**Kick-off: passive partial hand prosthesis, left**

A supplier to prosthetic clinics wants a prosthesis for people who have lost the index, middle and ring fingers but kept thumb and little finger. It has three jointed fingers. The wearer bends them with the other hand or against a table, and they hold their pose while the thumb grips against them. The clinics fit and service it with small hand tools. We expect 150 fittings a year, each to one wearer's scan.

**The hand it fits**
- Palm about 87 mm wide and 42 mm deep at its broadest, 70 × 40 mm at the cuff.
- Missing knuckles 21 mm apart. Thumb and little finger stay free.

**Targets**
- At most 225 mm long, 115 mm wide and 60 mm high, so that it passes a sleeve. At most 260 g.
- Middle finger 75 to 100 mm from knuckle to tip, its neighbours shorter.
- At least 80° of bend at the knuckle. At least eight holding positions, no more than 10° apart between 30° and 70°.
- 90 kg hung in the crook of one bent finger, about 37 mm from its knuckle, without letting go or damage to the fitting.
- 66 N on a fingertip and 98 N on a middle segment in daily use.
- Freed without tools. Once freed, a finger straightens by itself with the hand in any attitude.
- 200,000 bends per finger.
- Daily wetting and rinsing under the tap.
- Put on and closed with the other hand alone. Skin-contact materials to be assessed to ISO 10993-1.

**Our side**
We are a small precision machining and printing workshop. We have no composite lay-up room, and we can't cut a steel mould for each wearer's hand.

---

**What the hand has to survive**

The hung weight governs. 90 kg is 880 N; at 37 mm from the knuckle it opens the finger with 880 × 0.037 = 32.6 N m. Daily loads are far smaller: 66 N at 87 mm gives 5.7 N m, and 98 N at 55 mm gives 5.4 N m. The lock only has to resist opening, because the wearer closes the finger by pushing it.

**1. Hold the pose with teeth**

A friction joint would bend to any angle. With four faces at 5 mm mean radius and a friction of 0.15, it needs 32.6 / (4 × 0.005 × 0.15) = 10.9 kN of clamping, and it has to work wet. Teeth need no clamping and let the finger close freely, so I take a ratchet.

**2. Put the teeth on a link**

A toothed wheel at the knuckle is the obvious place. But a 4.6 mm wheel beside a 6.6 mm wide return spring takes 11.2 mm, and the whole base may be only 10.8 mm wide. I put the teeth on a link that runs from the base to the middle segment, and a pawl on the first segment bears against them.

That link also couples the joints. With a second, short coupler, two crossed four-bars bend all three joints from one push and one lock. Separate locks would need three releases. By my layout the middle joint turns about 65° and the end joint about 43° while the knuckle turns 90°.

**3. Size rack and pawl for 90 kg**

- One tooth step moves the rack 0.77 mm square to the tooth faces. At 6° of knuckle per step the lever is 0.77 / 0.105 = 7.3 mm, so the pawl carries 32.6 / 7.3 = 4.5 kN in mid-range.
- Near full extension the rack hardly moves under the pawl. A lock at 21° would have a lever of about 5.4 mm and put 6.0 kN on the pawl. The first lock therefore waits until about 28°, where the lever is about 6.3 mm and the force 5.2 kN. A ramp keeps the pawl out of the teeth until then. The price is no hold in the first 27°.
- Five teeth bear at once: 5,200 / (5 × 4.6 × 0.4) = 565 MPa on the faces. That calls for 420 stainless, hardened through to a yield near 1,450 MPa.
- Nine positions with five teeth engaged need thirteen teeth on the rack. The pawl's pitch is 0.025 mm shorter than the rack's, so that its teeth come to bear together as the links give.
- The 3 mm pawl pin sees 5,200 / (2 × 7.07) = 368 MPa in double shear, so it is a hardened dowel.

**4. Release and reset without tools**

A ball plunger presses on a peaked cam behind the pawl pin. On one side of the peak it pushes the pawl into the teeth; on the other it holds it clear. The crests lift the pawl 11° and the cam turns over at 17°, so ordinary clicking doesn't release it. The wearer presses the paddle, or bends the finger right through until an M2 screw in the rack lifts the pawl 19 to 20°. Near full extension two horns on the middle link press it back in.

**5. Straighten in any attitude**

A torsion spring round the knuckle pin gives 26 N mm extended and 55 N mm at 90°. I estimate 14 N mm for the finger's weight and 6 N mm for resetting the pawl. Of the 14, 1 N mm is the price of a titanium main link: 5 g more than in aluminium, about 22 mm from the knuckle. Seven turns of 0.8 mm wire keep the stress at 1,160 MPa. A PTFE arbor holds the coils off the pin.

**6. Bones, covers and finger spacing**

- Middle and tip links and the base are milled from 7075-T6. The main link is 15 mm wide at the knuckle, with 2 mm eyes, and narrows to 5 mm at the middle joint. In 7075, yielding near 500 MPa, its neck would have little margin under the hung load, so it is milled from titanium Ti-6Al-4V, yielding near 830. Bare titanium galls on steel, so its bore for the middle joint's pin is nitrided.
- Shells are printed PA12 with ribbed silicone pads. The middle finger is 20 mm wide and its neighbours 18.4 mm; at 21 mm pitch that leaves 21 − 19.2 = 1.8 mm before the fingers fan out by 6° and 3°.
- Two finger sizes share base, pawl, spring and tip link.

**7. Fix the finger so that a clinic can change it**

Two M2 screws alone fail: the base would pry about the edge of its flat seat, 1.7 mm from the screws, and 32.6 N m / 1.7 mm is 19 kN. So the anchor has a hook at the palm end that holds a cross pin in the base. The hook lies about 23 mm from that edge and the hung load's line 46 mm, so the hook carries 880 × 46 / 23 = 1.8 kN, and the screws keep the base home. The anchor plate is hardened 420. Slotted 316 wings are welded to it and buried in epoxy.

**8. A rigid frame over a soft socket**

A formed aluminium frame needs a forming tool for each hand. Printed PA12 follows the scan directly. It is 1.6 mm thick at the edge and swells to 7.1 mm on the back and 3.3 mm on the palm. I estimate 520 mm³ of section modulus at the crown, so 66 N × 123 mm gives 16 MPa. An inner printed lamination seats the anchors.

The socket is 1.5 mm silicone with polyester mesh, pressed in a tool printed for each wearer. A rigid socket would not let an 87 mm palm through a 70 mm cuff. Silicone stretches, and a short zipper opens the cuff. Three M3 screws join socket and frame. Both are cut back for thumb and little finger; whether these move freely must be tried on a hand.

**Making, at 150 fittings and 450 fingers a year**

- Milled: links, base, rack, pawl, anchor plate. Pocket corners of 1.3 to 1.6 mm in links and base suit 2.5 and 3 mm cutters. Rack, pawl and anchor plate are hardened after milling, and the main link's bore for the middle joint's pin is nitrided.
- Turned: screw anchors, washers, arbors.
- Cut from sheet: couplers and anchor wings; the wings are then bent.
- Wound from wire: return springs.
- Powder printed: frame, inner lamination, shells. The tip shell is hollow and open behind to let powder out.
- Moulded: socket and pads.
- Bought: dowel pins, screws, ball plungers, zipper, mesh, epoxy.
- There are no motors, cables or hoses.

**Assembly**

1. Put plunger, rack and trip screw into the main link.
2. Add spring, arbor and base, then press the knuckle, ratchet and cross pins.
3. Set the pawl astride the rack and pin it.
4. Pin the middle link, then the coupler with the tip link.
5. Fit the shells with one screw each. Set plunger and trip screw with the finger flexed.
6. Bond the anchors to the inner lamination, slide the frame over them and fill the gap with epoxy.
7. Fold the socket into the frame and fit its three screws.
8. Hook each finger on, swing it home and fit two screws.

For service, two screws free a finger. The open mechanism is rinsed and oiled.

**Check against the brief**

| Target | Verdict |
|---|---|
| Size | Met with the fingers straight: 200 × 102 × 52 mm against 225 × 115 × 60 mm |
| Mass, 260 g | Estimated at 215 to 245 g with the printed frame, 15 g of it for main links in titanium instead of aluminium; the milled frame may take up the margin; to be weighed |
| Finger length | Met: about 87 mm, within 75 to 100 mm; neighbours about 82 mm |
| Bend | Met: 90°, where 80° is asked |
| Holding positions | Nine, by layout 5 to 8° apart from about 28° to about 77°; to be tested |
| 90 kg, finger's lock | To be tested. Teeth won't share evenly, and the busiest root may reach yield, even with 5.2 kN on the pawl instead of 6.0. Each tooth's share must be worked out first, and rack and pawl widened if a root yields. The main link's neck, which would have little margin in 7075, is two thirds stronger in titanium |
| 90 kg, whole fitting | Missed. Unsupported, the frame's back sees at least 32.6 N m / 520 mm³ = 63 MPa against nylon's 48. The hand inside relieves it, but I expect the corners at the thumb and the anchor wings to yield |
| 66 N and 98 N | One finger puts 16 to 17 MPa on the frame against nylon's 48, but fatigue and creep aren't worked out. Three fingertips at 66 N together reach about 47 MPa, with no margin left, and three middle segments at 98 N about 51 MPa, above nylon's 48, so the printed frame fails there; the milled one is to be tested. The finger's own links, shells and screws still have to be calculated for both loads |
| Release and straightening | 26 − 14 − 6 = 6 N mm by estimate, from which friction in the joints, still to be determined, has to come; to be tested in all attitudes |
| 200,000 bends | To be tested, spring, teeth and the main link's nitrided bore first |
| Wetting | Stainless, titanium, bare aluminium, polymers and a painted zinc zipper slider; no seals, so it needs oil after rinsing, and 7075 can corrode beside stainless and titanium. The milled frame, which carries steel anchor plates, must be anodised, and so must the base and the middle and tip links, which are drawn bare. To be tested |
| One-handed closing | To be tested with wearers |
| ISO 10993-1 | To be assessed on the cured silicone, and on the mesh's cut edges and the frame's paint where skin touches them |

The 90 kg shortfall comes from the printed frame and stays open. Until a stronger frame exists, that rating can't be given to the whole fitting. Someone may hang from a finger, so before release the frame must be milled from 7075 to the scan, with the anchor plates bolted to it: 63 MPa against a yield near 500 leaves room to thin it. Frame, anchor bolts, socket and zipper then have to hold more than 880 N together on a dummy hand. Still to be worked out are its wall, the place of its bolts and how a cutter reaches its inside. The printed frame weighs 50 g with its inner lamination, wings and epoxy. At 245 g for the whole, that leaves 260 − 245 + 50 = 65 g for the milled frame and its bolts, or about 23 cm³ of 7075 where 36 cm³ are printed now. The model still has the printed frame with bonded anchors.

design.py (build123d, millimetres) builds the pieces and their assembly, and ends with product, the parts list, where each made piece names the folder of its shop programs. Its other words: bodies: what moves as one, the first standing still; joins: how the copies of a body hold; joints: a tree, each at 0 in the pose drawn; holds_by: the pair that keeps a setting, or hand, or load; order: each copy with the way it comes from, and how far; show: about six seconds of the product at work; stands: false if it is held, hung or bolted down; mounted: what a wall, door or bench holds; in_place: wound, tied or threaded where it sits; carries: the load of its use; yearly: how many are made in a year; spec: the ratings, loads, sizes and flows of such a product. Part 1 of 2:

FILE: design.py
"""Passive partial hand prosthesis, left: three ratcheting fingers on a rigid frame and a silicone socket.

A finger's pieces have X towards the tip, Y towards the back of the hand and Z across.
Socket and frame have their origin at the middle finger's knuckle, with the wrist towards +Y.
"""
import math
from collections import namedtuple
from functools import cache

from build123d import *


# ---- The hand
HEIGHT = 23.6  # of the knuckles over the palm screw
Size = namedtuple("Size", "name shift middle tip width")  # shift: of the middle joint; middle, tip: lengths; width: of the tip
LONG, SHORT = Size("long", 0, 22.5, 23, 20), Size("short", -1.5, 20.5, 21, 18.4)
FINGERS = {  # size, knuckle x and y, splay, roll
    "index": (SHORT, -21, 1.5, -6, 2.5),
    "middle": (LONG, 0, 0, 0, 0),
    "ring": (SHORT, 21, -2, 3, -0.5),
}
FLEXION = 90

# ---- Pivots of the long finger, extended
KNUCKLE, RACK_PIVOT, PAWL_PIVOT = Vector(0, 0), Vector(-2.3, -9.1), Vector(17.9, 7.3)
MIDDLE_JOINT, COUPLER_PIVOT = Vector(44, 1.9), Vector(43.8, -4.6)
DROOP = 17  # of the middle and tip links
RACK_END = Vector(-12.5, 0.5)  # on the middle link
COUPLER_END = Vector(-8, 5.1)  # on the tip link
PIN, SMALL_PIN = 3, 2.5  # ISO 8734 m6; the coupler's are ISO 2338
KNUCKLE_PIN_L = 16  # its leads stand outside the main link, so that the eyes bear over their whole length
PRESS, RUN = -0.01, 0.03  # reamed holes for the stock pins, which are pressed in with retaining compound; running fits, spring, cam and teeth are oiled
PLAY = 0.2  # across each fork
CHAMFER = 0.3  # on edges, and as the lead-in of every pin hole

# ---- Anchor
SEAT, SEAT_R, SEAT_PLAY = Vector(-34.2, 0), 28, 0.1
PLATE_T, PLATE_W, PLATE_ARC, PLATE_CORNER = 1.2, 14.5, 29, 2
SCREW_ANGLE, SCREW_PITCH = 15, 5.2
PAD_R, PAD_HALF, PAD_W = 29.2, 2, 9.4
CROSS_PIN_ANGLE = -28.5
CROSS_PIN = SEAT + Vector(30.5, 0).rotate(Axis.Z, CROSS_PIN_ANGLE)
HOOK_W, HOOK_R, THROAT_R = 4.6, 3.9, 1.3
PLATE_SLOT = 1.6
PLATE_SLOTS = [(11, 3.3, 4.4, 90), (-8.2, 5.4, 4.6, 0)]  # height, across, length, turn
WING_T, WING_BEND_R, WING_ARC, WING_OPEN = 1, 1, 24, 12
WING_L, WING_W, WING_ROOT, WING_SPLAY, WING_SLOT = 14, 5.8, 6.6, 22, 1
STUB_L, STUB_SIDE, STUB_SLOT = 6, 2.5, 2.5  # its inner and outer edge, and where its slot lies; cut aslant, it stays buried at the thumb's opening
WING_RISE = {False: 3.3, True: 1.3}  # the whole wings lie over their trimmed neighbours
WING_WINDOW = (19, 9, 1.5)

# ---- Base
BASE_W, BASE_FOOT_W, BASE_STEP = 10.8, 10, -6.6
BASE_FACE, BASE_TOP, BASE_BOSS_R, BASE_LOBE_R, EAR_R = 32.7, 3.2, 4.3, 4.1, 2.7
WINDOW_W, WINDOW_TOP, WINDOW_BOTTOM = 6.8, 6.2, -5.6
CORNER = 1.3  # left by a 2.5 mm cutter
WIDE_CORNER = 1.6  # left by a 3 mm cutter
CSK_M2, HEAD_M2 = 4.4, 3.8  # ISO 15065 countersink for the ISO 14581 head

# ---- Return spring
WIRE, COIL_R, COILS, COIL_PITCH, PRELOAD = 0.8, 4.7, 7, 0.82, 80  # stress relieved; 26 N mm extended, 55 N mm and 1160 MPa flexed
FRONT_LEG, TAIL = 9, 8  # the rear leg leaves so many degrees past the last full turn
COIL_FROM = -COILS * COIL_PITCH / 2
COIL_TO = COIL_FROM + (COILS + TAIL / 360) * COIL_PITCH
REAR_SEAT = WINDOW_TOP - CORNER + math.sqrt((CORNER - WIRE / 2) ** 2 - (CORNER - WINDOW_W / 2 + COIL_TO) ** 2)  # in the window's corner
REAR_LEG = (REAR_SEAT - COIL_R * math.cos(math.radians(SCREW_ANGLE - TAIL))) / math.sin(math.radians(SCREW_ANGLE - TAIL))
REAR_TIP = Vector(-REAR_LEG, COIL_R, COIL_TO).rotate(Axis.Z, TAIL)
ARBOR_D, ARBOR_BORE, ARBOR_L = 8, 3.1, WINDOW_W - PLAY

# ---- Main link
MAIN_PLAN = [(-6, 7.5), (3, 7.5, 20), (24, 5.3, 20), (33, 4.1, 10), (38.3, 2.5, 6), (49, 2.5)]  # x, half width, radius; the neck lies under the shell
MAIN_BOSS_R, HUMP_R, NOSE_R, CHIN_R, MAIN_EDGE = 3.9, 3.4, 2.9, 3.2, 0.5
NOSE_W = 2 * MAIN_PLAN[-1][1]
SLOT_W, SLOT_END, NAPE_R, SHOULDER_R = 4.8, 28, 2.6, 8
SHOULDER, NAPE_ANGLE = Vector(-18.3, -3.4), 216  # in the middle link's axes: the back starts low, to clear the pawl's dogs, and rises to the nose
BRIDGE_REAR, BRIDGE_FRONT, BRIDGE_TOP, BRIDGE_W = 7.1, 11.2, 10.4, 6.4
BRIDGE_UNDER = RACK_PIVOT.X + BASE_LOBE_R  # meets the base at full flexion
RAMP_CENTRE, RAMP_R = Vector(26, 7.2), 9
LEG_HOLE = 1.3
FORK_R, FORK_OFFSET = 8, 5.4  # slitting saw for the coupler's forks

# ---- Rack link
RACK_W, EYE_R, NECK_R = SLOT_W - PLAY, 2.9, 3.2
RACK_WAIST, RACK_BELLY = Vector(3.6, -9), [Vector(12.5, -9.5), Vector(22, -5.1)]  # the waist clears the anchor's hook at full flexion
WEB_ENDS, WEB_R, WEB_T, WEB_FILLET = [Vector(14.5, -4.7), Vector(24.5, 1.1)], 1.8, 1.6, 0.5  # a pocket in each side keeps the deep rack light
LOCKS, PAWL_TEETH = 9, 5  # lock positions; teeth that bear in each
FIRST_STEP = {LONG: Vector(-2.76, -2.76), SHORT: Vector(-2.71, -2.66)}  # to the first lock, at 28 degrees: before it the pawl has too little leverage
TOOTH_STEP, TOOTH_TILT, ROOT_R = Vector(-0.86, -0.46), 10, 0.2
FIRST_FACE, CREST_R, NOSE_ROOM = 1.4, 1, 0.5  # a ramp keeps the pawl out of the teeth until the first lock, and ends so far ahead of its nose
TRIP_X, TRIP_LAND, TRIP_PROUD, TRIP_L = 10.5, -2.1, 0.28, 5

# ---- Pawl
PAWL_W = SLOT_W - PLAY
PAWL_NOSE, NOSE_TURN = Vector(8.5, -0.3), 5.5  # the first tooth's tip; how far the locked pawl stands turned against the rack
TOOTH_LEAD = 0.025  # the pawl's pitch is so much shorter than the rack's: all its teeth bear as the links give under the hanging load
TOOTH_CUTTER, TOPPING, BROW = 1, 0.12, 0.2  # the tips are topped to clear the roots; the saw leaves a brow, which the tooth cutter takes off
BACK_CENTRE, BACK_R, PADDLE_T = Vector(-14.9, -26.9), 36, 1.8
FACET_LINE = [(BACK_R - 1.44, 6), (BACK_R + 0.4, PAWL_W / 2 - 1)]  # radius, half width
PADDLE_PLAN = [(-12, 5, 1.8), (-2.6, 5, 3), (1.8, PAWL_W / 2, 3), (4.6, PAWL_W / 2, 6), (9, 4, 4), (13, 4)]  # x, half width, radius
DOG_ANGLE = 45  # where the dogs end, about the centre of the pawl's back
CAM_R, CAM_PEAK, CAM_FLANK, CAM_REST = 5.2, 16, 35, 8  # the steep flank drives the pawl into the teeth, the shallow one holds it released
NOTCH_R, NOTCH_W = 6, 5.8  # slitting saw between the dogs
PAWL_LIFT = 21  # the paddle meets the main link; the teeth lift it 11, the cam turns over at 17, the trip screw lifts it 19 to 20
PLUNGER_D, PLUNGER_L, BALL_D, STROKE, PLUNGER_GAP = 4, 9, 2.5, 0.8, 5.3
BALL_X = -(CAM_R * math.cos(math.radians(CAM_FLANK)) + BALL_D / 2) / math.cos(math.radians(CAM_FLANK - CAM_PEAK))
BALL_SET = STROKE - PLUNGER_GAP - BALL_D / 2 - BALL_X  # pressed in by the cam at rest

# ---- Middle link, coupler and tip link
MIDDLE_W, MIDDLE_HALF, END_R = 9, 3.6, 3.1
YOKE_FRONT, TIE_FROM, TIE_TO, TIE_TOP = -4.8, -8.5, -5, -1.6
YOKE_REAR = Pos(RACK_END) * Rot(0, 0, DROOP + 15) * Pos(EYE_R + 0.2, 0)
SCREW_LAND = Pos(-8.3, 3.3) * Rot(0, 0, DROOP + 10)
COUPLER_T, COUPLER_R = 1.5, 2.3
POST_L, POST_H, POST_ANGLE = 12, 6, -12

# ---- Shells and pads
FIT, SHELL_WALL, HEAD_ROOM, SHELL_SCREW_L = 0.2, 2.2, 3.3, 5
JOINT_R, JOINT_GAP, ROOM_W = 7.3, 0.5, MIDDLE_W + 0.6
DOME, RIDGE = 12, 1.4  # the ridge on the tip's back gives the facet behind the nail its point
TIP_WALL = 1.2  # the tip shell is hollow, and open behind to let the powder out
KEY_HOLE = 2  # in the tip pad; it stretches over the screw's head
PAD_PROUD, PAD_T, GROOVE_W, GROOVE_DEPTH, RIB_PITCH, MIDDLE_RIBS, TIP_RIBS = 0.3, 1.8, 1.2, 0.8, 2.3, 9, 8

# ---- Socket and frame
HAND = [  # the frame's inside: y, x from, x to, z from, z to, fullness
    (2, -26, 30, -13.5, 13.5, 8), (10, -28.5, 32, -15, 15, 7), (25, -34, 39, -18, 18, 4.2), (45, -41, 46, -19, 22, 2.9),
    (64, -45, 45, -20, 25, 2.4), (85, -45, 35, -19, 26, 2.5), (100, -44, 34, -17, 27, 2.5), (116, -41, 31, -15, 28, 2.5)]
WRIST_RISE = 3  # degrees
FRAME_T, SOCKET_T, BOND = 1.6, 1.5, 0.05
GLUE_LINE = 0.3  # between the two printed laminations; the resin fills it
CROWNS = {  # back and palm: middle x, half width, and (y, height) of the swelling that nylon needs to bear the grip
    1: (-6, 36, [(2, 0), (12, 0), (23, 2.5), (36, 5.5), (56, 2.6), (74, 0), (86, 0)]),
    -1: (12, 26, [(2, 0), (12, 0), (38, 1.7), (58, 0.3), (70, 0), (86, 0)])}
MESH_T, MESH_FROM, MESH_HEM = 0.3, 30, 1  # in the middle of the socket's wall; it leads the pull from the screw anchors round the wrist
BUILD_UP = [(0, 4.2), (27, 4.2), (34, 1.1), (40, BOND), (120, BOND)]  # y, room between frame and socket
CAP_END, SOCKET_START, SOCKET_END_R = 34, 12, 7
FRONT_CENTRE, FRONT_R, FRONT_T, FRONT_ROUND = Vector(-46.1, 4.5), 40, 1.1, 2
FRAME_EDGE = [(-31, 17, 0), (-32, 19, 8), (-34, 27, 12), (-38, 39, 13), (-40, 52, 15), (-37, 66, 20), (-30, 74, 24), (-20, 79, 26), (-9, 81, 28), (5, 79, 27),
              (18, 75, 26), (26, 68, 24), (28, 59, 23), (28, 47, 22), (28, 35, 21), (29, 23, 18), (33, 16, 11), (35, 15, 0), (35, 17, -10), (36, 26, -15),
              (37, 43, -16), (32, 61, -17), (24, 74, -18), (12, 79, -20), (2, 72, -22), (-5, 57, -21), (-10, 42, -20), (-16, 29, -19), (-24, 20, -17), (-31, 17, -9)]
THUMB_EDGE = [(-43, 55, 9), (-38, 39, 8), (-32, 26, 6), (-29, 20, -2), (-26, 22, -11), (-19, 36, -16), (-16, 52, -18), (-16, 65, -19), (-23, 75, -17),
              (-34, 80, -11), (-42, 80, -2), (-45, 69, 7)]
LITTLE_EDGE = [(45, 63, 4), (41, 59, 13), (36, 49, 17), (33, 37, 17), (31, 25, 13), (33, 19, 5), (33, 19, -4), (37, 28, -8), (43, 40, -8), (45, 54, -5)]
RIM_Y, RIM_SKEW = 111, 3
FRAME_SCREWS = [(-26, 55, 1), (14, 57, 1), (11, 42, -1)]  # x, y, back or palm
WASHER_D, WASHER_H, WASHER_BORE, WASHER_EDGE = 9, 2, 3.4, 0.9
WASHER_SEAT = 2.6  # the frame's wall under a washer
CSK_M3 = 6.72  # ISO 10642
NUT_D, NUT_L, FLANGE_D, FLANGE_T = 5, 5, 13, 0.6  # the flange lies under the mesh
FLANGE_HOLE, FLANGE_HOLE_R, FLANGE_HOLES = 2.5, 4.5, 6  # the silicone keys through them
COVER = 0.7  # of silicone between a flange and the skin
ZIP_FROM, ZIP_TO, ZIP_ANGLE = 81.5, 107.5, 200
TAPE_W, TAPE_T, TAPE_R, ZIP_SINK, CHAIN_W, ZIP_PITCH = 18, 0.6, 17, 0.85, 4, 1.3
ZIP_SLIT, FLAP_FROM, FLAP_T = 8.6, -1.6, 0.9  # the flap lies between chain and skin
WELT, WELT_TOP = (13, 8.6), 1.6  # half width and half height of the bead that buries the tape
SLIDER_L, PULL_L, PULL_LIFT, PULL_TWIST = 8, 14, 48, 15

MIDDLE_FRAME = Pos(MIDDLE_JOINT) * Rot(0, 0, -DROOP)
SCREW_FRAME = Pos(SEAT) * Rot(0, 0, SCREW_ANGLE)
PLAN = Plane.XZ  # sketches seen from the palm
ABOVE, BELOW = (Align.CENTER, Align.CENTER, Align.MIN), (Align.CENTER, Align.CENTER, Align.MAX)


# ---- Sketch helpers

def polar(radius, angle):
    return Vector(radius, 0).rotate(Axis.Z, angle)


def at(place, *point):
    return (place * Pos(*point)).position


def xy(point, *radius):
    return (point.X, point.Y, *radius)


def outline(corners):
    """A polygon through (x, y) or (x, y, corner radius)."""
    turning = sum(a[0] * b[1] - a[1] * b[0] for a, b in zip(corners, corners[1:] + corners[:1]))
    with BuildSketch() as sketch:
        Polygon(*[c[:2] for c in (corners if turning > 0 else corners[::-1])], align=None)
        for x, y, radius in (c for c in corners if len(c) == 3):
            fillet(sketch.vertices().sort_by_distance((x, y, 0))[0], radius)
    return sketch.sketch


def symmetric(half):
    return outline(half + [(x, -y, *r) for x, y, *r in reversed(half)])


def lever(a, radius_a, b, radius_b):
    """Two eyes and the tangents between them."""
    heading = math.degrees(math.atan2((b - a).Y, (b - a).X))
    spread = math.degrees(math.acos((radius_a - radius_b) / (b - a).length))
    with BuildSketch() as sketch:
        with BuildLine():
            first = CenterArc(a, radius_a, heading + spread, 360 - 2 * spread)
            second = CenterArc(b, radius_b, heading - spread, 2 * spread)
            Line(first @ 1, second @ 0)
            Line(second @ 1, first @ 0)
        make_face()
    return sketch.sketch


def nearest(sketch, *points):
    return [sketch.vertices().sort_by_distance((*p, 0))[0] for p in points]


def shifted(point, size):
    return point + Vector(size.shift, 0)


def middle_frame(size):
    return Pos(size.shift, 0) * MIDDLE_FRAME


def tip_frame(size):
    return middle_frame(size) * Pos(size.middle, 0)


def finger_frame(finger):
    _, x, y, splay, roll = FINGERS[finger]
    return Pos(x, y) * Rot(0, 0, splay) * Rot(0, roll, 0) * Plane((0, 0, 0), (0, -1, 0), (-1, 0, 0)).location


def wing_frame(finger):
    return finger_frame(finger) * Rot(180 if finger == "ring" else 0, 0, 0)


def pin_hole(centre, d, width):
    """A reamed hole through a piece of that width, countersunk at both ends."""
    half = [(width / 2 - CHAMFER, d / 2), (width / 2 + 0.5, d / 2 + CHAMFER + 0.5), (width / 2 + 0.5, 0)]
    with BuildPart() as hole:
        revolve(Plane.ZX * outline(half + [(-z, r) for z, r in reversed(half)]), Axis.Z)
    return Pos(centre) * hole.part


def anchor_screw_seats(radius):
    return [SCREW_FRAME * Pos(radius, 0, side * SCREW_PITCH / 2) * Rot(0, 90, 0) for side in (1, -1)]


# ---- Anchor

def plate_profile(pad=False, hook=False):
    with BuildSketch() as sketch:
        with Locations(SEAT):
            Circle(SEAT_R)
        if pad:
            add(SCREW_FRAME * symmetric([(PAD_R - 2, PAD_HALF + 1), (PAD_R, PAD_HALF, 0.5)]))
            fillet(nearest(sketch, *[xy(at(SCREW_FRAME, SEAT_R, side * (PAD_HALF + 0.8))) for side in (1, -1)]), THROAT_R)
        if hook:
            frame = Pos(CROSS_PIN) * Rot(0, 0, CROSS_PIN_ANGLE)
            add(frame * outline([(-3.5, THROAT_R), (SMALL_PIN / 2, THROAT_R, THROAT_R), (SMALL_PIN / 2, -1.2, 0.4), (HOOK_R - 1, -1.2, 1),
                                 (HOOK_R, 2.6, 2.6), (-0.8, 4.8, 3), (-4.4, 10)]))
            fillet(nearest(sketch, xy(at(frame, -2.5, THROAT_R)), xy(at(frame, -4.1, 9.5))), THROAT_R)
        with Locations(SEAT):
            Circle(SEAT_R - PLATE_T, mode=Mode.SUBTRACT)
        Polygon(SEAT, SEAT + polar(2 * SEAT_R, -PLATE_ARC), SEAT + polar(2 * SEAT_R, PLATE_ARC), align=None, mode=Mode.INTERSECT)
    return sketch.sketch


def plate_face():
    """Seen along the finger: the corners and the four slots."""
    with BuildSketch() as sketch:
        RectangleRounded(2 * polar(SEAT_R, PLATE_ARC).Y, PLATE_W, PLATE_CORNER)
        Rectangle(2 * SEAT_R, HOOK_W + 2)
        for height, across, length, turn in PLATE_SLOTS:
            with Locations((height, across), (height, -across)):
                SlotOverall(length, PLATE_SLOT, rotation=turn, mode=Mode.SUBTRACT)
    return sketch.sketch


def make_anchor_plate():
    with BuildPart() as plate:
        extrude(plate_profile(), PLATE_W / 2, both=True)
        extrude(plate_profile(pad=True), PAD_W / 2, both=True)
        extrude(plate_profile(pad=True, hook=True), HOOK_W / 2, both=True)
        extrude(Plane.YZ * plate_face(), -SEAT_R, mode=Mode.INTERSECT)
        with Locations(*anchor_screw_seats(PAD_R)):
            Hole(1, 4)  # M2
    return plate.part


def wing_bend_centre(trimmed):
    return SEAT + polar(SEAT_R - PLATE_T - WING_T - WING_BEND_R, WING_ARC) + polar(WING_RISE[trimmed], WING_ARC + 90)


def wing_pair(trimmed):
    """Two slotted wings in the flat, from the end of their bend; at the frame's side the outer one is a stub, with a cross slot."""
    lean, root = math.tan(math.radians(WING_SPLAY)), 1
    with BuildSketch() as sketch:
        Rectangle(root, 2 * WING_ROOT, align=(Align.MIN, Align.CENTER))
        for side in (1, -1):
            inner, outer = side * (WING_ROOT - WING_W), side * WING_ROOT
            if trimmed and side > 0:
                add(outline([(root, inner), (STUB_L, inner, 0.5), (STUB_SIDE, outer, 0.5), (root, outer)]))
                with Locations((STUB_SLOT, (inner + outer) / 2 - 0.6)):
                    SlotOverall(2.2, WING_SLOT, rotation=90, mode=Mode.SUBTRACT)
                continue
            reach = side * (WING_L - root) * lean
            add(outline([(root, inner), (WING_L, inner + reach, 1.2), (WING_L, outer + reach, 1.2), (root, outer)]))
            with Locations(*[(root + x, (inner + outer) / 2 + side * x * lean + y) for x in (3.2, 9.3) for y in (-1.1, 1.1)]):
                SlotOverall(5, WING_SLOT, rotation=side * WING_SPLAY, mode=Mode.SUBTRACT)
    return sketch.sketch


def make_anchor_wings(trimmed=False):
    centre, end = wing_bend_centre(trimmed), 90 - WING_OPEN
    with BuildPart() as wings:
        with BuildSketch():
            with BuildLine():
                ends = []
                for skin in (0, WING_T):
                    back = CenterArc(SEAT, SEAT_R - PLATE_T - WING_T + skin, 0, WING_ARC)
                    bend = CenterArc(centre, WING_BEND_R + skin, WING_ARC, end - WING_ARC)
                    Line(back @ 1, bend @ 0)
                    ends.append((back @ 0, bend @ 1))
                for a, b in zip(*ends):
                    Line(a, b)
            make_face()
        extrude(amount=WING_ROOT, both=True)
        extrude(Plane(centre + polar(WING_BEND_R, end), polar(1, end + 90), polar(1, end)) * wing_pair(trimmed), WING_T)
        mirror(about=Plane.XZ)
        with BuildSketch(Plane.YZ):
            RectangleRounded(*WING_WINDOW)
        extrude(amount=-SEAT_R, mode=Mode.SUBTRACT)
    return wings.part


def make_trimmed_anchor_wings():
    return make_anchor_wings(trimmed=True)


# ---- Base and spring

BASE_TILT = Rot(0, 0, -SCREW_ANGLE)  # the base's X runs along the anchor screws
BASE_HOLES = [(KNUCKLE, PIN + RUN, BASE_W), (at(BASE_TILT, RACK_PIVOT), PIN + PRESS, BASE_FOOT_W), (at(BASE_TILT, CROSS_PIN), SMALL_PIN + PRESS, BASE_FOOT_W)]


def base_profile():
    with BuildSketch() as sketch:
        add(outline([xy(at(SCREW_FRAME, PAD_R - 2.6, -PAD_HALF - 3.4)), xy(at(SCREW_FRAME, PAD_R, -PAD_HALF - 0.8), WIDE_CORNER),
                     xy(at(SCREW_FRAME, PAD_R, BASE_TOP)), xy(at(SCREW_FRAME, BASE_FACE, BASE_TOP), 0.8),
                     xy(at(SCREW_FRAME, BASE_FACE, -7)), (1, 0), (1, RACK_PIVOT.Y), xy(CROSS_PIN), xy(SEAT + polar(SEAT_R + 0.3, -25)),
                     xy(SEAT + polar(SEAT_R - 0.5, -18))]))
        Circle(BASE_BOSS_R)
        add(lever(RACK_PIVOT, BASE_LOBE_R, CROSS_PIN, EAR_R))
        fillet(nearest(sketch, (-1.4, 4), (1, -4.2), (1, -6.7)), WIDE_CORNER)
        with Locations(SEAT):
            Circle(SEAT_R + SEAT_PLAY, mode=Mode.SUBTRACT)
    return BASE_TILT * sketch.sketch


def base_window():
    """Seen along the anchor screws: room for the spring, and under it for the rack and the anchor's hook."""
    slot = (RACK_W + PLAY) / 2
    return symmetric([(WINDOW_TOP, WINDOW_W / 2, CORNER), (WINDOW_BOTTOM, WINDOW_W / 2, CORNER)]) + symmetric([(0, slot), (-18, slot)])


def base_front():
    return symmetric([(at(BASE_TILT * SCREW_FRAME, PAD_R, BASE_TOP).Y, BASE_W / 2, 2.5), (-20, BASE_W / 2)])


def make_base():
    with BuildPart() as base:
        extrude(base_profile(), BASE_W / 2, both=True)
        extrude(Plane.YZ * base_front(), 20, both=True, mode=Mode.INTERSECT)
        extrude(Plane.YZ * base_window(), 20, both=True, mode=Mode.SUBTRACT)
        with Locations(*[BASE_TILT * Pos(0, BASE_STEP, side * (BASE_FOOT_W / 2 + 1)) for side in (1, -1)]):
            Box(30, 15, 2, align=(Align.CENTER, Align.MAX, Align.CENTER), mode=Mode.SUBTRACT)
        add([pin_hole(*hole) for hole in BASE_HOLES], mode=Mode.SUBTRACT)
        with Locations(*[BASE_TILT * seat for seat in anchor_screw_seats(BASE_FACE)]):
            CounterSinkHole(1.1, CSK_M2 / 2, 6, 90)
    return base.part


def make_return_spring():
    with BuildPart() as spring:
        with BuildLine() as path:
            for turn in range(COILS):
                start = COIL_FROM + turn * COIL_PITCH
                coil = add(Rot(0, 0, 90) * Edge.make_helix(COIL_PITCH, COIL_PITCH if turn < COILS - 1 else COIL_TO - start, COIL_R, (0, 0, start)))
            front = Line((FRONT_LEG, COIL_R, COIL_FROM), (0, COIL_R, COIL_FROM))
            Line(coil.edge() @ 1, REAR_TIP)
        with BuildSketch(Plane(front @ 0, z_dir=front % 0)):
            Circle(WIRE / 2)
        sweep(path=path.wire())
    return spring.part


def make_spring_arbor():
    with BuildPart() as arbor:
        Cylinder(ARBOR_D / 2, ARBOR_L)
        chamfer(arbor.edges().filter_by(GeomType.CIRCLE), CHAMFER)
        Hole(ARBOR_BORE / 2)
    return arbor.part


# ---- Main link

LEG_SEAT = Vector(FRONT_LEG + 0.4, COIL_R - (LEG_HOLE - WIRE) / 2, COIL_FROM)  # the floor of the hole for the spring's leg


def rest_point(x):
    """On the main link's back, in the axes of the middle link, which rests here at full extension."""
    along = polar(NOSE_R, NAPE_ANGLE) - SHOULDER
    return SHOULDER + along * (x - SHOULDER.X) / along.X


def main_profile(size):
    pawl, joint, chin = (shifted(p, size) for p in (PAWL_PIVOT, MIDDLE_JOINT, COUPLER_PIVOT))
    shoulder = at(middle_frame(size), SHOULDER)
    with BuildSketch() as sketch:
        with BuildLine():
            boss = CenterArc(KNUCKLE, MAIN_BOSS_R, 128, 160)
            hump = CenterArc(pawl, HUMP_R, 44, 46)
            heel = CenterArc(chin, CHIN_R, 266, 91)
            nose = CenterArc(joint, NOSE_R, -3, NAPE_ANGLE - DROOP + 3)
            FilletPolyline(hump @ 1, (7.5, (hump @ 1).Y), boss @ 0, radius=22)
            FilletPolyline(boss @ 1, (10.5, -0.7), (28.5 + size.shift, -6.8), heel @ 0, radius=25)  # the belly carries the hanging load
            Line(heel @ 1, nose @ 0)
            Polyline(nose @ 1, shoulder, hump @ 0)
        make_face()
        fillet(nearest(sketch, xy(nose @ 1)), NAPE_R)
        fillet(nearest(sketch, xy(shoulder)), SHOULDER_R)
    return sketch.sketch


def main_plan(size):
    return symmetric([(x + (size.shift if x > BRIDGE_FRONT else 0), *rest) for x, *rest in MAIN_PLAN])


def main_pockets(size):
    """Seen from the palm: the fork for the base, the room under the plunger's bridge, and the slot for rack and pawl, into which that room runs out."""
    s, fork, foot = size.shift, (BASE_W + PLAY) / 2, (BASE_FOOT_W + PLAY) / 2 + 0.05
    return (symmetric([(-7, fork), (BRIDGE_REAR + s, fork, WIDE_CORNER)]),
            symmetric([(0, fork), (7.2, fork, WIDE_CORNER), (14.8, foot, 10), (SLOT_END + s, 2, WIDE_CORNER)]),
            symmetric([(BRIDGE_FRONT + s, SLOT_W / 2, WIDE_CORNER), (SLOT_END + s, SLOT_W / 2, WIDE_CORNER)]))


def bridge_profile(size):
    rear, front = BRIDGE_REAR + size.shift, PAWL_PIVOT.X + size.shift
    return outline([(rear, BRIDGE_UNDER), (front, BRIDGE_UNDER), (front, BRIDGE_TOP), (rear, BRIDGE_TOP)])


def main_holes(size):
    pawl, ((x0, wide, _), (x1, narrow, _)) = shifted(PAWL_PIVOT, size), MAIN_PLAN[1:3]
    at_pawl = wide + (narrow - wide) * (pawl.X - x0) / (x1 + size.shift - x0)
    return [(KNUCKLE, PIN + PRESS, 2 * wide), (pawl, PIN + PRESS, 2 * at_pawl), (shifted(MIDDLE_JOINT, size), PIN + RUN, NOSE_W),
            (shifted(COUPLER_PIVOT, size), SMALL_PIN + PRESS, NOSE_W)]


MAIN_FORK = COUPLER_PIVOT + polar(FORK_OFFSET, -35)


def make_main_link(size=LONG):
    fork, under, slot = main_pockets(size)
    with BuildPart() as link:
        extrude(main_profile(size), 10, both=True)
        extrude(PLAN * main_plan(size), 20, both=True, mode=Mode.INTERSECT)
        rim = [e for f in link.faces() if abs(f.normal_at().Z) < 0.01 for e in f.edges() if abs((e % 0.5).Z) < 0.9]
        fillet(rim, MAIN_EDGE)
        extrude(bridge_profile(size), BRIDGE_W / 2, both=True)
        extrude(PLAN * (fork + slot), 20, both=True, mode=Mode.SUBTRACT)
        extrude(PLAN.offset(-BRIDGE_UNDER) * under, 10, mode=Mode.SUBTRACT)
        with Locations(shifted(RAMP_CENTRE, size)):
            Cylinder(RAMP_R, SLOT_W, mode=Mode.SUBTRACT)
        with Locations(shifted(MAIN_FORK, size)):
            Cylinder(FORK_R, COUPLER_T + PLAY, mode=Mode.SUBTRACT)
        add([pin_hole(*hole) for hole in main_holes(size)], mode=Mode.SUBTRACT)
        with Locations(Plane.YZ.offset(BRIDGE_REAR + size.shift)):
            with Locations((PAWL_PIVOT.Y, 0)):
                Cylinder(PLUNGER_D / 2, PLUNGER_L, align=ABOVE, mode=Mode.SUBTRACT)  # M4
            with Locations((LEG_SEAT.Y, LEG_SEAT.Z)):
                Cylinder(LEG_HOLE / 2, LEG_SEAT.X - BRIDGE_REAR - size.shift, align=ABOVE, mode=Mode.SUBTRACT)
    return link.part


# ---- Rack link and pawl

def tooth_roots(size):
    """Where the pawl's first tooth stands: at full extension, then in each lock position; the last roots are for the teeth behind it."""
    rest = shifted(PAWL_PIVOT + PAWL_NOSE, size)
    return [rest] + [rest + FIRST_STEP[size] + TOOTH_STEP * k for k in range(LOCKS + PAWL_TEETH - 1)]


TOOTH_BACK = polar(-TOOTH_STEP.rotate(Axis.Z, TOOTH_TILT).X, 180 - TOOTH_TILT)  # from a root to the crest behind it


def pawl_ramp(size):
    """Its top, and its foot at the first crest."""
    rest, root, *_ = tooth_roots(size)
    crest = root + polar(FIRST_FACE, 90 - TOOTH_TILT)
    return rest + (rest - crest).normalized() * NOSE_ROOM, crest


def rack_holes(size):
    return [(centre, PIN + RUN, RACK_W) for centre in (RACK_PIVOT, at(middle_frame(size), RACK_END))]


def rack_profile(size):
    roots, (top, first_crest), ((first, *_), (second, *_)) = tooth_roots(size)[1:], pawl_ramp(size), rack_holes(size)
    teeth = [top, first_crest, *[p for root in roots for p in (root, root + TOOTH_BACK)]]
    with BuildSketch() as sketch:
        with BuildLine():
            heel = CenterArc(first, EYE_R, 76, 224)
            head = CenterArc(second, EYE_R, -53, 159)
            instep = CenterArc(first + polar(EYE_R + NECK_R, 76), NECK_R, 256, 37)
            FilletPolyline(heel @ 1, RACK_WAIST, *[shifted(p, size) for p in RACK_BELLY], head @ 0, radius=10)
            Polyline(head @ 1, *teeth, (TRIP_X + size.shift, TRIP_LAND), instep @ 1)
        make_face()
        fillet(nearest(sketch, *map(xy, roots)), ROOT_R)
        fillet(nearest(sketch, xy(first_crest)), CREST_R)
    return sketch.sketch


def on_teeth(point, size):
    """The teeth keep their full width; all the rest of the rack's rim is chamfered."""
    return point.Y > TRIP_LAND and (tooth_roots(size)[-1] + TOOTH_BACK).X < point.X < pawl_ramp(size)[0].X


def rack_web(size):
    rear, front = (shifted(p, size) for p in WEB_ENDS)
    return lever(rear, WEB_R, front, WEB_R)


def make_rack_link(size=LONG):
    with BuildPart() as rack:
        extrude(rack_profile(size), RACK_W / 2, both=True)
        chamfer([e for e in rack.edges().filter_by(Plane.XY) if not on_teeth(e @ 0.5, size)], CHAMFER)
        for side in (1, -1):
            extrude(Pos(0, 0, side * WEB_T / 2) * rack_web(size), RACK_W, (0, 0, side), mode=Mode.SUBTRACT)
            fillet(rack.edges(Select.LAST).group_by(Axis((0, 0, 0), (0, 0, side)))[0], WEB_FILLET)
        add([pin_hole(*hole) for hole in rack_holes(size)], mode=Mode.SUBTRACT)
        with Locations(Pos(TRIP_X + size.shift, TRIP_LAND) * Rot(-90, 0, 0)):
            Hole(1, 8)  # M2
    return rack.part


PAWL_HOLE = (Vector(0, 0), PIN + RUN, PAWL_W)
PAWL_STEP = (TOOTH_STEP + polar(TOOTH_LEAD, -TOOTH_TILT)).rotate(Axis.Z, NOSE_TURN)
NOSE_FRAME = Pos(PAWL_NOSE) * Rot(0, 0, NOSE_TURN - TOOTH_TILT)  # X stands square to the teeth's faces
TIP_LINE = Pos(PAWL_NOSE) * Rot(0, 0, math.degrees(math.atan2(-PAWL_STEP.Y, -PAWL_STEP.X)))  # X runs along their tips
NOTCH_CENTRES = [at(NOSE_FRAME, BROW + NOTCH_R, 1), *[at(TIP_LINE, x, TOPPING - NOTCH_R) for x in (0, (1 - PAWL_TEETH) * TOOTH_STEP.length)]]
TOOTH_CUTS = [Pos(PAWL_STEP * (k - 1)) * NOSE_FRAME * Pos(TOOTH_CUTTER / 2 + TOOTH_LEAD - TOOTH_BACK.length, 0 if k else 1) for k in range(PAWL_TEETH)]


def paddle_profile():
    middle = BACK_R - PADDLE_T / 2
    rear = math.degrees(math.acos((PADDLE_PLAN[0][0] + PADDLE_T / 2 + 0.05 - BACK_CENTRE.X) / middle))
    with BuildSketch() as sketch:
        SlotArc(Edge.make_circle(middle, Plane(BACK_CENTRE), DOG_ANGLE, rear), PADDLE_T)
    return sketch.sketch


def pawl_profile():
    peak, heel = polar(CAM_R, 180 - CAM_PEAK), PAWL_NOSE + PAWL_STEP * (PAWL_TEETH - 1)
    engaged, released = peak + polar(4, 270 - CAM_PEAK + CAM_FLANK), peak + polar(5, 90 - CAM_PEAK - CAM_REST)
    inside = [xy(BACK_CENTRE + polar(BACK_R - PADDLE_T / 2, a)) for a in (48, 56, 64)]
    with BuildSketch() as sketch:
        add(paddle_profile())
        add(outline([xy(released), xy(peak, 0.3), xy(engaged, 2), (1.5, -2.8, 3), xy(heel + polar(1.5, 180 + NOSE_TURN - TOOTH_TILT), 4), xy(heel),
                     xy(PAWL_NOSE), *inside]))
        fillet(nearest(sketch, (-3.3, 5.3)), WIDE_CORNER)
    return sketch.sketch


def make_pawl():
    wide, (brow, first, last) = PADDLE_PLAN[0][1], NOTCH_CENTRES
    with BuildPart() as pawl:
        extrude(paddle_profile(), wide + 1, both=True)
        extrude(PLAN * symmetric(PADDLE_PLAN), 20, both=True, mode=Mode.INTERSECT)
        crown = symmetric([(BACK_R - 3, wide + 1), *FACET_LINE])
        revolve(Pos(BACK_CENTRE) * (PLAN * crown), Axis(BACK_CENTRE, (0, 0, 1)), 120, mode=Mode.INTERSECT)
        extrude(pawl_profile(), PAWL_W / 2, both=True)
        with Locations(brow):
            Cylinder(NOTCH_R, NOTCH_W, mode=Mode.SUBTRACT)
        extrude(lever(first, NOTCH_R, last, NOTCH_R), NOTCH_W / 2, both=True, mode=Mode.SUBTRACT)
        with BuildSketch(*[Plane(cut * PLAN.location) for cut in TOOTH_CUTS]):
            SlotCenterToCenter(PAWL_W, TOOTH_CUTTER, rotation=90)
        extrude(amount=3, mode=Mode.SUBTRACT)
        add(pin_hole(*PAWL_HOLE), mode=Mode.SUBTRACT)
    return pawl.part


# ---- Middle link, coupler and tip link

SHELL_SCREW_SEAT = SCREW_LAND * Rot(-90, 0, 0)
POST_END = Rot(0, 0, POST_ANGLE) * Pos(POST_L, 0) * Rot(0, 90, 0)
TIP_FORK = COUPLER_END + polar(FORK_OFFSET, 190)
TIP_HOLES = [(Vector(0, 0), PIN + RUN, NOSE_W), (COUPLER_END, SMALL_PIN + PRESS, NOSE_W)]
M16_DEPTH = 4


def middle_profile(size):
    land = [xy(at(SCREW_LAND, *p)) for p in ((1.5, 0), (-2.3, 0), (-4.1, 2.5))]
    end = [(size.middle + END_R, side * END_R, END_R - 0.1) for side in (-1, 1)]
    horn = [(-18.6, 2.3, 0.6), (-18, 0.7, 0.5), (-15.2, 1.6, WIDE_CORNER)]  # reaches over the pawl's dog and presses on its back near full extension
    under = [(-15, -2.5, 1), xy(rest_point(-10)), xy(rest_point(-5.8)), (-3.4, -1.2, 2), (-1, -MIDDLE_HALF, 3), (6, -MIDDLE_HALF, 20)]
    return outline([*under, *end, (8, 4.4, 20), land[0], (*land[1], WIDE_CORNER), (*land[2], 2.5), *horn])


def middle_pockets(size):
    """Seen from the back of the hand: the room between the cheeks, and its two parts that go right through."""
    half, end = (NOSE_W + PLAY) / 2, size.middle + END_R + 3
    return [symmetric([(a, half, WIDE_CORNER), (b, half, WIDE_CORNER)])
            for a, b in ((YOKE_FRONT, end), (YOKE_FRONT, size.middle + TIE_FROM), (size.middle + TIE_TO, end))]


def middle_holes(size):
    return [(centre, PIN + PRESS, MIDDLE_W) for centre in (RACK_END, Vector(0, 0), Vector(size.middle, 0))]


def make_middle_link(size=LONG):
    _, *through = middle_pockets(size)
    with BuildPart() as link:
        extrude(middle_profile(size), MIDDLE_W / 2, both=True)
        for pocket in through:
            extrude(PLAN * pocket, 10, both=True, mode=Mode.SUBTRACT)
        with Locations((size.middle + (TIE_FROM + TIE_TO) / 2, TIE_TOP + 5)):
            Box(10, 10, NOSE_W + PLAY, mode=Mode.SUBTRACT)
        with Locations(YOKE_REAR):
            Box(15, 30, RACK_W + PLAY, align=(Align.MAX, Align.CENTER, Align.CENTER), mode=Mode.SUBTRACT)
        add([pin_hole(*hole) for hole in middle_holes(size)], mode=Mode.SUBTRACT)
        with Locations(SHELL_SCREW_SEAT):
            Hole(0.8, M16_DEPTH)  # M1.6
    return link.part


def coupler_span(size):
    return at(tip_frame(size), COUPLER_END) - shifted(COUPLER_PIVOT, size)


def make_coupler(size=LONG):
    length = coupler_span(size).length
    with BuildPart() as coupler:
        with BuildSketch():
            SlotCenterPoint((length / 2, 0), (length, 0), 2 * COUPLER_R)
        extrude(amount=COUPLER_T / 2, both=True)
        add([pin_hole(Vector(x, 0), SMALL_PIN + RUN, COUPLER_T) for x in (0, length)], mode=Mode.SUBTRACT)
    return coupler.part


def tip_profile():
    with BuildSketch() as sketch:
        add(lever(COUPLER_END, COUPLER_R, Vector(0, 0), POST_H / 2))
        add(Rot(0, 0, POST_ANGLE) * symmetric([(0, POST_H / 2), (POST_L, POST_H / 2, 0.5)]))
    return sketch.sketch


def make_tip_link():
    with BuildPart() as link:
        extrude(tip_profile(), NOSE_W / 2, both=True)
        chamfer(link.edges().filter_by(Plane.XY), CHAMFER)
        with Locations(TIP_FORK):
            Cylinder(FORK_R, COUPLER_T + PLAY, mode=Mode.SUBTRACT)
        add([pin_hole(*hole) for hole in TIP_HOLES], mode=Mode.SUBTRACT)
        with Locations(POST_END):
            Hole(0.8, M16_DEPTH)  # M1.6
    return link.part


# ---- Sculpted bodies

def blend(rows, x):
    """The row at x, on smooth curves through the given rows that never overshoot them."""
    rates = [[(v - u) / (b[0] - a[0]) for u, v in zip(a, b)] for a, b in zip(rows, rows[1:])]
    slopes = [rates[0], *([2 * p * q / (p + q) if p * q > 0 else 0 for p, q in zip(a, b)] for a, b in zip(rates, rates[1:])), rates[-1]]
    k = sum(row[0] <= x for row in rows[1:-1])
    h = rows[k + 1][0] - rows[k][0]
    t = (x - rows[k][0]) / h
    return [(1 + 2 * t) * (1 - t) ** 2 * a + t * (1 - t) ** 2 * h * p + t * t * (3 - 2 * t) * b + t * t * (t - 1) * h * q
            for a, b, p, q in zip(rows[k], rows[k + 1], slopes[k], slopes[k + 1])][1:]


def oval(angle, fullness):
    """A point of the unit superellipse: fullness 2 is a circle, 8 nearly a square."""
    c, s = math.cos(math.radians(angle)), math.sin(math.radians(angle))
    reach = (abs(c) ** fullness + abs(s) ** fullness) ** (-1 / fullness)
    return c * reach, s * reach


def skin(point, stations, count):
    """A solid lofted through closed sections, each of count points from point(station, angle)."""
    return Solid.make_loft([Wire([Edge.make_spline([point(station, 270 + 360 * k / count) for k in range(count)], periodic=True,
                                                   parameters=list(range(count + 1)))]) for station in stations])


def steps(start, end, count):
    return [start + (end - start) * k / count for k in range(count + 1)]


# ---- Shells and pads

def middle_point(size, x, angle, inset):
    half, end = size.width / 2, size.middle
    width, under, over = blend([(-19, half - 1.6, -7, 5), (-10, half - 0.7, -8.4, 6.8), (4, half - 0.9, -9.2, 9), (end - 7, half - 1.4, -8.2, 10),
                                (end, half - 1.8, -7, 10)], x)
    across, up = oval(angle, 2.7)
    return Vector(x, (over + under) / 2 + up * ((over - under) / 2 - inset), across * (width - inset))


def tip_point(size, x, angle, inset):
    half, dome = size.width / 2, size.tip - DOME
    width, under, over, ridge, squareness = blend([(-9, half - 1.8, -5.5, 9.5, RIDGE, 1.8), (1, half - 0.8, -6.8, 9.7, RIDGE, 0.2), (dome, half, -8.8, 7.2, 0, 0.2),
                                                   (size.tip, half - 0.3, -10, 4, 0, 0.2)], x)
    closing = math.sqrt(1 - (max(x - dome, 0) / (DOME - inset)) ** 2)
    across, up = oval(angle, 2 + squareness * closing)
    peak = ridge * max(up, 0) * (1 - abs(across)) ** 2
    return Vector(x, (over + under) / 2 + closing * up * ((over - under) / 2 - inset) + peak, closing * across * (width - inset))


@cache
def middle_body(size, inset):
    return skin(lambda x, angle: middle_point(size, x, angle, inset), steps(-19, size.middle, 8), 20)


@cache
def tip_body(size, inset):
    dome = size.tip - DOME
    return skin(lambda x, angle: tip_point(size, x, angle, inset), steps(-9, dome, 7) + [dome + polar(DOME - inset, a).Y for a in steps(12, 87, 7)], 20)


def groove(surface, size, x, span, lean):
    """The hollow between two ribs: it crosses the palm side at x, leans back up both flanks and runs out there."""
    def section(turn):
        along, angle = x - lean * (1 - polar(1, turn).X), 270 + turn
        depth = GROOVE_DEPTH * (1 - 0.6 * (turn / span) ** 4)
        top = surface(size, along, angle, -GROOVE_DEPTH)
        lip = (surface(size, along + 0.1, angle, -GROOVE_DEPTH) - top).normalized() * GROOVE_W
        return Wire.make_polygon([surface(size, along, angle, depth), top + lip, top - lip])
    return Solid.make_loft([section(turn) for turn in steps(-span, span, 8)])


def middle_side(size):
    """The middle segment from the side: bevelled at both ends, and hollowed for the tip to roll in."""
    end, seam = size.middle, size.middle - JOINT_R - JOINT_GAP
    with BuildSketch() as sketch:
        add(outline([(-17.9, 0, 2), (-3, -9.5), (-3, -12), (end - 4, -12), (end - 4, 0), (seam, 0), (seam, 6.2, 1), (seam - 9, 12),
                     (-5, 12), (-17.9, 2.7, 1)]))
        with Locations((end, 0)):
            Circle(JOINT_R + JOINT_GAP + 0.05, mode=Mode.SUBTRACT)
    return sketch.sketch


def middle_pad_side(size, lower=0):
    return outline([(-22, 3.2 - lower), (0, 0.6 - lower, 40), (size.middle + 4, -3.4 - lower), (size.middle + 4, -14), (-22, -14)])


def middle_core(size):
    """The shell's skirts, which the pad wraps."""
    with BuildPart() as core:
        add(middle_body(size, PAD_T))
        split(bisect_by=PLAN.offset(MIDDLE_HALF + FIT), keep=Keep.BOTTOM)
    return core.part


def middle_notch():
    """Seen from the palm: where the main link swings through the pad."""
    return symmetric([(-22, MIDDLE_W / 2 + FIT), (-4, MIDDLE_W / 2 + FIT), (9.4, 3.2, 1.5)])


def make_middle_shell(size=LONG):
    seam = size.middle - JOINT_R - JOINT_GAP
    land = [xy(at(SCREW_LAND, *p)) for p in ((2.1, 0), (-1.5, 0), (-2.1, 1.3), (-3.8, 2.5))]
    with BuildPart() as shell:
        add(middle_body(size, PAD_PROUD))
        extrude(middle_pad_side(size), 15, both=True, mode=Mode.SUBTRACT)
        add(middle_core(size))
        extrude(middle_side(size), 15, both=True, mode=Mode.INTERSECT)
        channel = outline([(-20, -12), (30, -12), (30, 4.8), (0, 4.8), *land, (-20, 3.4)])
        extrude(channel, MIDDLE_W / 2 + FIT, both=True, mode=Mode.SUBTRACT)
        vault = outline([(seam - 15, 3), (30, 0), (30, 12), (seam - 2.9, 12), (seam - 2.9, 7.4), (seam - 8, 6.6, 20)])  # passes over the tip link
        extrude(vault, NOSE_W / 2 + 0.3, both=True, mode=Mode.SUBTRACT)
        with Locations((seam - 2.9, 9)):
            Box(3.4, 6, COUPLER_T + PLAY, mode=Mode.SUBTRACT)  # notch over the coupler
        with Locations(SHELL_SCREW_SEAT * Pos(0, 0, SHELL_WALL + 5)):
            CounterBoreHole(0.9, HEAD_ROOM / 2, 5, 9)
    return shell.part


def middle_tread(size):
    with BuildPart() as tread:
        add(middle_body(size, 0))
        add([groove(middle_point, size, size.middle - 6.4 - k * RIB_PITCH, 70 + 3 * k, 3.5) for k in range(MIDDLE_RIBS)], mode=Mode.SUBTRACT)
    return tread.part


def make_middle_pad(size=LONG):
    with BuildPart() as pad:
        add(middle_tread(size))
        extrude(middle_pad_side(size) & middle_side(size), 15, both=True, mode=Mode.INTERSECT)
        add(middle_core(size), mode=Mode.SUBTRACT)
        extrude(PLAN * middle_notch(), 15, both=True, mode=Mode.SUBTRACT)
    return pad.part


def tip_side():
    """The tip from the side: a barrel about the end joint, and a facet behind the nail."""
    with BuildSketch() as sketch:
        add(outline([(-JOINT_R, 0), (0, 0), xy(polar(15, -68)), (30, -14), (30, 21.5), (-JOINT_R, 8.2, 0.4)]))
        Circle(JOINT_R)
    return sketch.sketch


def tip_pad_side(lower=0):
    return outline([(-12, -2 - lower), (-3, -1.6 - lower, 20), (4, 0.4 - lower, 20), (14, -1.6 - lower, 30), (28, -1 - lower), (28, -14), (-12, -14)])


def tip_room():
    """From the side: where the middle link's cheeks swing in the tip."""
    reach = END_R + 0.5
    with BuildSketch() as sketch:
        Circle(reach)
        Polygon(xy(polar(reach, 78)), (-14, 6.7), (-14, -14), (-8, -14), xy(polar(reach, -42)), align=None)
    return sketch.sketch

def tip_hollow(size):
    """The room on both sides of the web that holds the tip link's post."""
    round_post, round_screw = NOSE_W / 2 + FIT + TIP_WALL, HEAD_ROOM / 2 + TIP_WALL
    web = symmetric([(-12, round_post), (POST_L + TIP_WALL, round_post), (POST_L + SHELL_WALL, round_screw), (30, round_screw)])
    with BuildPart() as hollow:
        add(tip_body(size, PAD_PROUD + TIP_WALL))
        extrude(tip_pad_side(-TIP_WALL), 15, both=True, mode=Mode.SUBTRACT)
        add(tip_body(size, PAD_T + TIP_WALL))
        extrude(offset(tip_side(), -TIP_WALL, mode=Mode.PRIVATE), 15, both=True, mode=Mode.INTERSECT)
        extrude(Rot(0, 0, POST_ANGLE) * (PLAN * web), 15, both=True, mode=Mode.SUBTRACT)
    return hollow.part


def make_tip_shell(size=LONG):
    with BuildPart() as shell:
        add(tip_body(size, PAD_PROUD))
        extrude(tip_pad_side(), 15, both=True, mode=Mode.SUBTRACT)
        add(tip_body(size, PAD_T))
        extrude(tip_side(), 15, both=True, mode=Mode.INTERSECT)
        add(tip_hollow(size), mode=Mode.SUBTRACT)
        extrude(tip_room(), ROOM_W / 2, both=True, mode=Mode.SUBTRACT)
        with BuildSketch():
            add(lever(COUPLER_END, COUPLER_R + FIT, Vector(0, 0), POST_H / 2 + 0.3))
            Rectangle(POST_L, POST_H + 2 * FIT, rotation=POST_ANGLE, align=(Align.MIN, Align.CENTER))
        extrude(amount=NOSE_W / 2 + FIT, both=True, mode=Mode.SUBTRACT)
        with Locations(POST_END * Pos(0, 0, SHELL_WALL + 12)):
            CounterBoreHole(0.9, HEAD_ROOM / 2, 12, 16)
    return shell.part


def tip_tread(size):
    with BuildPart() as tread:
        add(tip_body(size, 0))
        add([groove(tip_point, size, size.tip - 3.3 - k * RIB_PITCH, 91 - 3 * k, 2.5) for k in range(TIP_RIBS)], mode=Mode.SUBTRACT)
    return tread.part


def make_tip_pad(size=LONG):
    with BuildPart() as pad:
        add(tip_tread(size))
        extrude(tip_pad_side() & tip_side(), 15, both=True, mode=Mode.INTERSECT)
        add(tip_body(size, PAD_T), mode=Mode.SUBTRACT)
        extrude(tip_room(), ROOM_W / 2, both=True, mode=Mode.SUBTRACT)
        with Locations(POST_END):
            Cylinder(KEY_HOLE / 2, 15, align=ABOVE, mode=Mode.SUBTRACT)
    return pad.part


# ---- Socket and frame

def hand_middle(y):
    return (y - HAND[1][0]) * math.tan(math.radians(WRIST_RISE))


def hand_point(y, angle, inset=0):
    left, right, palm, back, fullness = blend(HAND, y)
    across, up = oval(angle, fullness)
    high = back - hand_middle(y) if up > 0 else hand_middle(y) - palm
    return Vector((left + right) / 2 + across * ((right - left) / 2 - inset), y, hand_middle(y) + up * (high - inset))


def hand_plane(y, angle, half_length=1):
    """On the hand's surface, with X towards the wrist and Z outwards."""
    along = hand_point(y + half_length, angle) - hand_point(y - half_length, angle)
    return Plane(hand_point(y, angle), along, along.cross(hand_point(y, angle + 1) - hand_point(y, angle - 1))).location


def frame_screw_places():
    places = []
    for x, y, side in FRAME_SCREWS:
        left, right, _, _, fullness = blend(HAND, y)
        across = (2 * x - left - right) / (right - left)
        places.append(hand_plane(y, math.degrees(math.atan2(side * (1 - abs(across) ** fullness) ** (1 / fullness), across))))
    return places


ZIP_L = ZIP_TO - ZIP_FROM
SLIT_L = ZIP_L + 14
ZIP_PLACE = hand_plane(ZIP_FROM + ZIP_L / 2, ZIP_ANGLE, ZIP_L / 2) * Pos(0, 0, -ZIP_SINK)


@cache
def frame_body(inset):
    return skin(lambda y, angle: hand_point(y, angle, inset), steps(HAND[0][0], 86, 14), 40)


def frame_outside():
    def point(y, angle):
        place, side = hand_point(y, angle, -FRAME_T), 1 if polar(1, angle).Y > 0 else -1
        middle, half, heights = CROWNS[side]
        return place + Vector(0, 0, side * blend(heights, y)[0] * max(1 - ((place.X - middle) / half) ** 2, 0))
    return skin(point, steps(HAND[0][0], 86, 14), 40)


@cache
def socket_body(wall):
    radius, full = SOCKET_END_R - wall, SOCKET_START + SOCKET_END_R

    def point(y, angle):
        rounding = radius - math.sqrt(radius ** 2 - max(full - y, 0) ** 2)
        return hand_point(y, angle, blend(BUILD_UP, y)[0] + wall + rounding)
    stations = [full - polar(radius, a).Y for a in steps(80, 0, 4)] + [23, 27, 30.5, 34, 37, 41, 47] + steps(54, HAND[-1][0] + wall, 8)
    return skin(point, stations, 32)


def trim_line(points):
    """A ribbon through the walls along a closed line."""
    points = [Vector(p) for p in points]
    ways = [(p - Vector(min(max(p.X, -14), 16), max(p.Y, 19), hand_middle(p.Y))).normalized() for p in points]
    spots = list(range(len(points) + 1))
    return Face.make_surface_from_curves(*[Edge.make_spline([p + w * reach for p, w in zip(points, ways)], periodic=True, parameters=spots) for reach in (-11, 7)])


def trimmed(part, points, keep):
    """What is left of a part, on the side of the point keep, when it is cut along a trim line."""
    sides = part.solid().split(trim_line(points), Keep.ALL)
    return min(sides, key=lambda side: (side.center() - Vector(keep)).length)


def ahead_of(centre, radius):
    """All that lies in front of an arc which runs across the three knuckles."""
    with BuildSketch() as sketch:
        Rectangle(44, 44)
        with Locations(centre):
            Circle(radius, mode=Mode.SUBTRACT)
    spans = {"index": (25, -8), "middle": (8, -8), "ring": (8, -25)}
    return Solid.make_loft([finger_frame(f) * Pos(0, 0, z) * sketch.face().outer_wire() for f in FINGERS for z in spans[f]], ruled=True)


def make_frame():
    """The outer lamination."""
    with BuildPart() as frame:
        add(frame_outside())
        add(ahead_of(FRONT_CENTRE, FRONT_R), mode=Mode.SUBTRACT)
        fillet([e for e in frame.faces().sort_by(SortBy.AREA)[-1].edges() if (e @ 0.5).Y < CAP_END], FRONT_ROUND)
        add(frame_body(0) - ahead_of(FRONT_CENTRE, FRONT_R - FRONT_T), mode=Mode.SUBTRACT)
        add(trimmed(frame.part, FRAME_EDGE, (0, 0, 0)), mode=Mode.REPLACE)
        # The printed frame slides on over the anchors, so its windows are notched for their hooks
        window = symmetric([(-17, HOOK_W / 2 + 0.8), (-15, HOOK_W / 2 + 0.8), (-15, PLATE_W / 2 + 0.4, 1),
                            (polar(SEAT_R, PLATE_ARC).Y + FIT, PLATE_W / 2 + 0.4, PLATE_CORNER)])
        for finger, (*_, splay, _) in FINGERS.items():
            extrude(finger_frame(finger) * Pos(-8.5, 0) * Rot(0, -splay, 0) * (Plane.YZ * window), 5, both=True, mode=Mode.SUBTRACT)
        with Locations(*[place * Pos(0, 0, WASHER_SEAT + 2) for place in frame_screw_places()]):
            CounterBoreHole(NUT_D / 2 + FIT, WASHER_D / 2 + FIT, 2, 6)
    return frame.part


def anchor_bed():
    """The boss that stands through the wings' window; the anchor plate is bonded onto it"""
    height, width, corner = WING_WINDOW
    with BuildPart() as bed:
        with BuildSketch(Plane.YZ):
            RectangleRounded(height - 2 * PLAY, width - 2 * PLAY, corner)
        extrude(amount=-11)
        with Locations(SEAT):
            Cylinder(SEAT_R - PLATE_T, PLATE_W, mode=Mode.INTERSECT)
    return bed.part


def make_inner_lamination():
    """The first lamination, built up to seat the anchors"""
    with BuildPart() as cap:
        add(anchor_seats())
        add(socket_body(0), mode=Mode.SUBTRACT)
        add(trimmed(cap.part, FRAME_EDGE, (0, 15, 0)), mode=Mode.REPLACE)
    return cap.part


def make_anchor_resin():
    """Fills the room between the two laminations, so that the wings lie buried and keyed through their slots"""
    with BuildPart() as resin:
        add(frame_body(BOND))
        split(bisect_by=PLAN.offset(1 - CAP_END))
        add(ahead_of(FRONT_CENTRE, FRONT_R - FRONT_T - BOND), mode=Mode.SUBTRACT)
        add(anchor_seats(), mode=Mode.SUBTRACT)
        for finger in FINGERS:
            add(wing_frame(finger) * make_anchor_wings(finger != "middle"), mode=Mode.SUBTRACT)
            extrude(finger_frame(finger) * plate_profile(pad=True), PLATE_W / 2, both=True, mode=Mode.SUBTRACT)
        add(resin.solids().sort_by(SortBy.VOLUME)[-1], mode=Mode.REPLACE)
        add(trimmed(resin.part, FRAME_EDGE, (0, 15, 0)), mode=Mode.REPLACE)
    return resin.part


@cache
def anchor_seats():
    """All that lies behind the three anchors and between their wings."""
    with BuildPart() as seats:
        with Locations((0, HAND[0][0])):
            Box(88, CAP_END - HAND[0][0], 42, align=(Align.CENTER, Align.MIN, Align.CENTER))
        add(ahead_of(SEAT, SEAT_R - PLATE_T - WING_T), mode=Mode.SUBTRACT)
        for finger, (first, last) in {"index": (-13, 7.2), "middle": (-13, 13), "ring": (-7.2, 13)}.items():
            add(finger_frame(finger) * anchor_bed())
            with Locations(*[finger_frame(finger) * seat for seat in anchor_screw_seats(SEAT_R - PLATE_T)]):
                Hole(1.4, 1)  # room for the screws' tips
            root = wing_bend_centre(finger != "middle") + polar(WING_BEND_R, 90 - WING_OPEN)
            bed = Pos(root) * Rot(0, 0, -WING_OPEN) * outline([(-WING_L - 0.5, 0), (0, 0), (3, -2), (3, 5), (-WING_L - 0.5, 5)])
            for side in (bed, mirror(bed, Plane.XZ, mode=Mode.PRIVATE)):
                extrude(finger_frame(finger) * Pos(0, 0, (first + last) / 2) * side, (last - first) / 2, both=True, mode=Mode.SUBTRACT)
        add(frame_body(GLUE_LINE), mode=Mode.INTERSECT)
    return seats.part


def behind_rim(hem=0):
    return Plane((0, RIM_Y - hem, 0), z_dir=polar(1, RIM_SKEW - 90))


def opened(part):
    """Cut open for thumb and little finger."""
    for edge in (THUMB_EDGE, LITTLE_EDGE):
        part = trimmed(part, edge, (0, 60, 0))
    return part


def screw_anchor_places():
    return [place * Pos(0, 0, WASHER_SEAT - NUT_L) for place in frame_screw_places()]


def zipper_slit():
    """The slider's channel, and the cut that frees one edge of the flap under it."""
    def wall(height):
        return ZIP_SLIT / 2 * (1 + height / TAPE_R)
    section = outline([(-wall(4), 4), (-wall(FLAP_FROM), FLAP_FROM), (wall(FLAP_FROM) - FLAP_T, FLAP_FROM), (wall(-6) - FLAP_T, -6), (wall(-6), -6), (wall(4), 4)])
    return ZIP_PLACE * extrude(Plane.YZ * section, SLIT_L / 2, both=True, mode=Mode.PRIVATE)


def zipper_tape():
    """It bends round the wrist, and lies on the mesh that it is sewn to."""
    with BuildPart() as tape:
        with BuildSketch(Plane.YZ):
            with Locations((0, TAPE_T + 0.2 - TAPE_R)):
                Circle(TAPE_R)
            with Locations((0, TAPE_T)):
                Rectangle(TAPE_W, 6, align=(Align.CENTER, Align.MAX), mode=Mode.INTERSECT)
        extrude(amount=ZIP_L / 2, both=True)
        add(ZIP_PLACE.inverse() * socket_body((SOCKET_T - MESH_T) / 2), mode=Mode.SUBTRACT)
    return tape.part


@cache
def hand_model():
    """The socket's inside: the stump, flattened under the zipper's flap and the screw anchors."""
    with BuildPart() as model:
        add(socket_body(SOCKET_T))
        with Locations(ZIP_PLACE * Pos(0, 0, FLAP_FROM - FLAP_T)):
            Box(2 * SLIT_L, 2 * TAPE_W, 5, align=ABOVE, mode=Mode.SUBTRACT)
        with Locations(*[place * Pos(0, 0, -COVER) for place in screw_anchor_places()]):
            Cone(FLANGE_D / 2, FLANGE_D / 2 + 9, 4, align=ABOVE, mode=Mode.SUBTRACT)
    return model.part
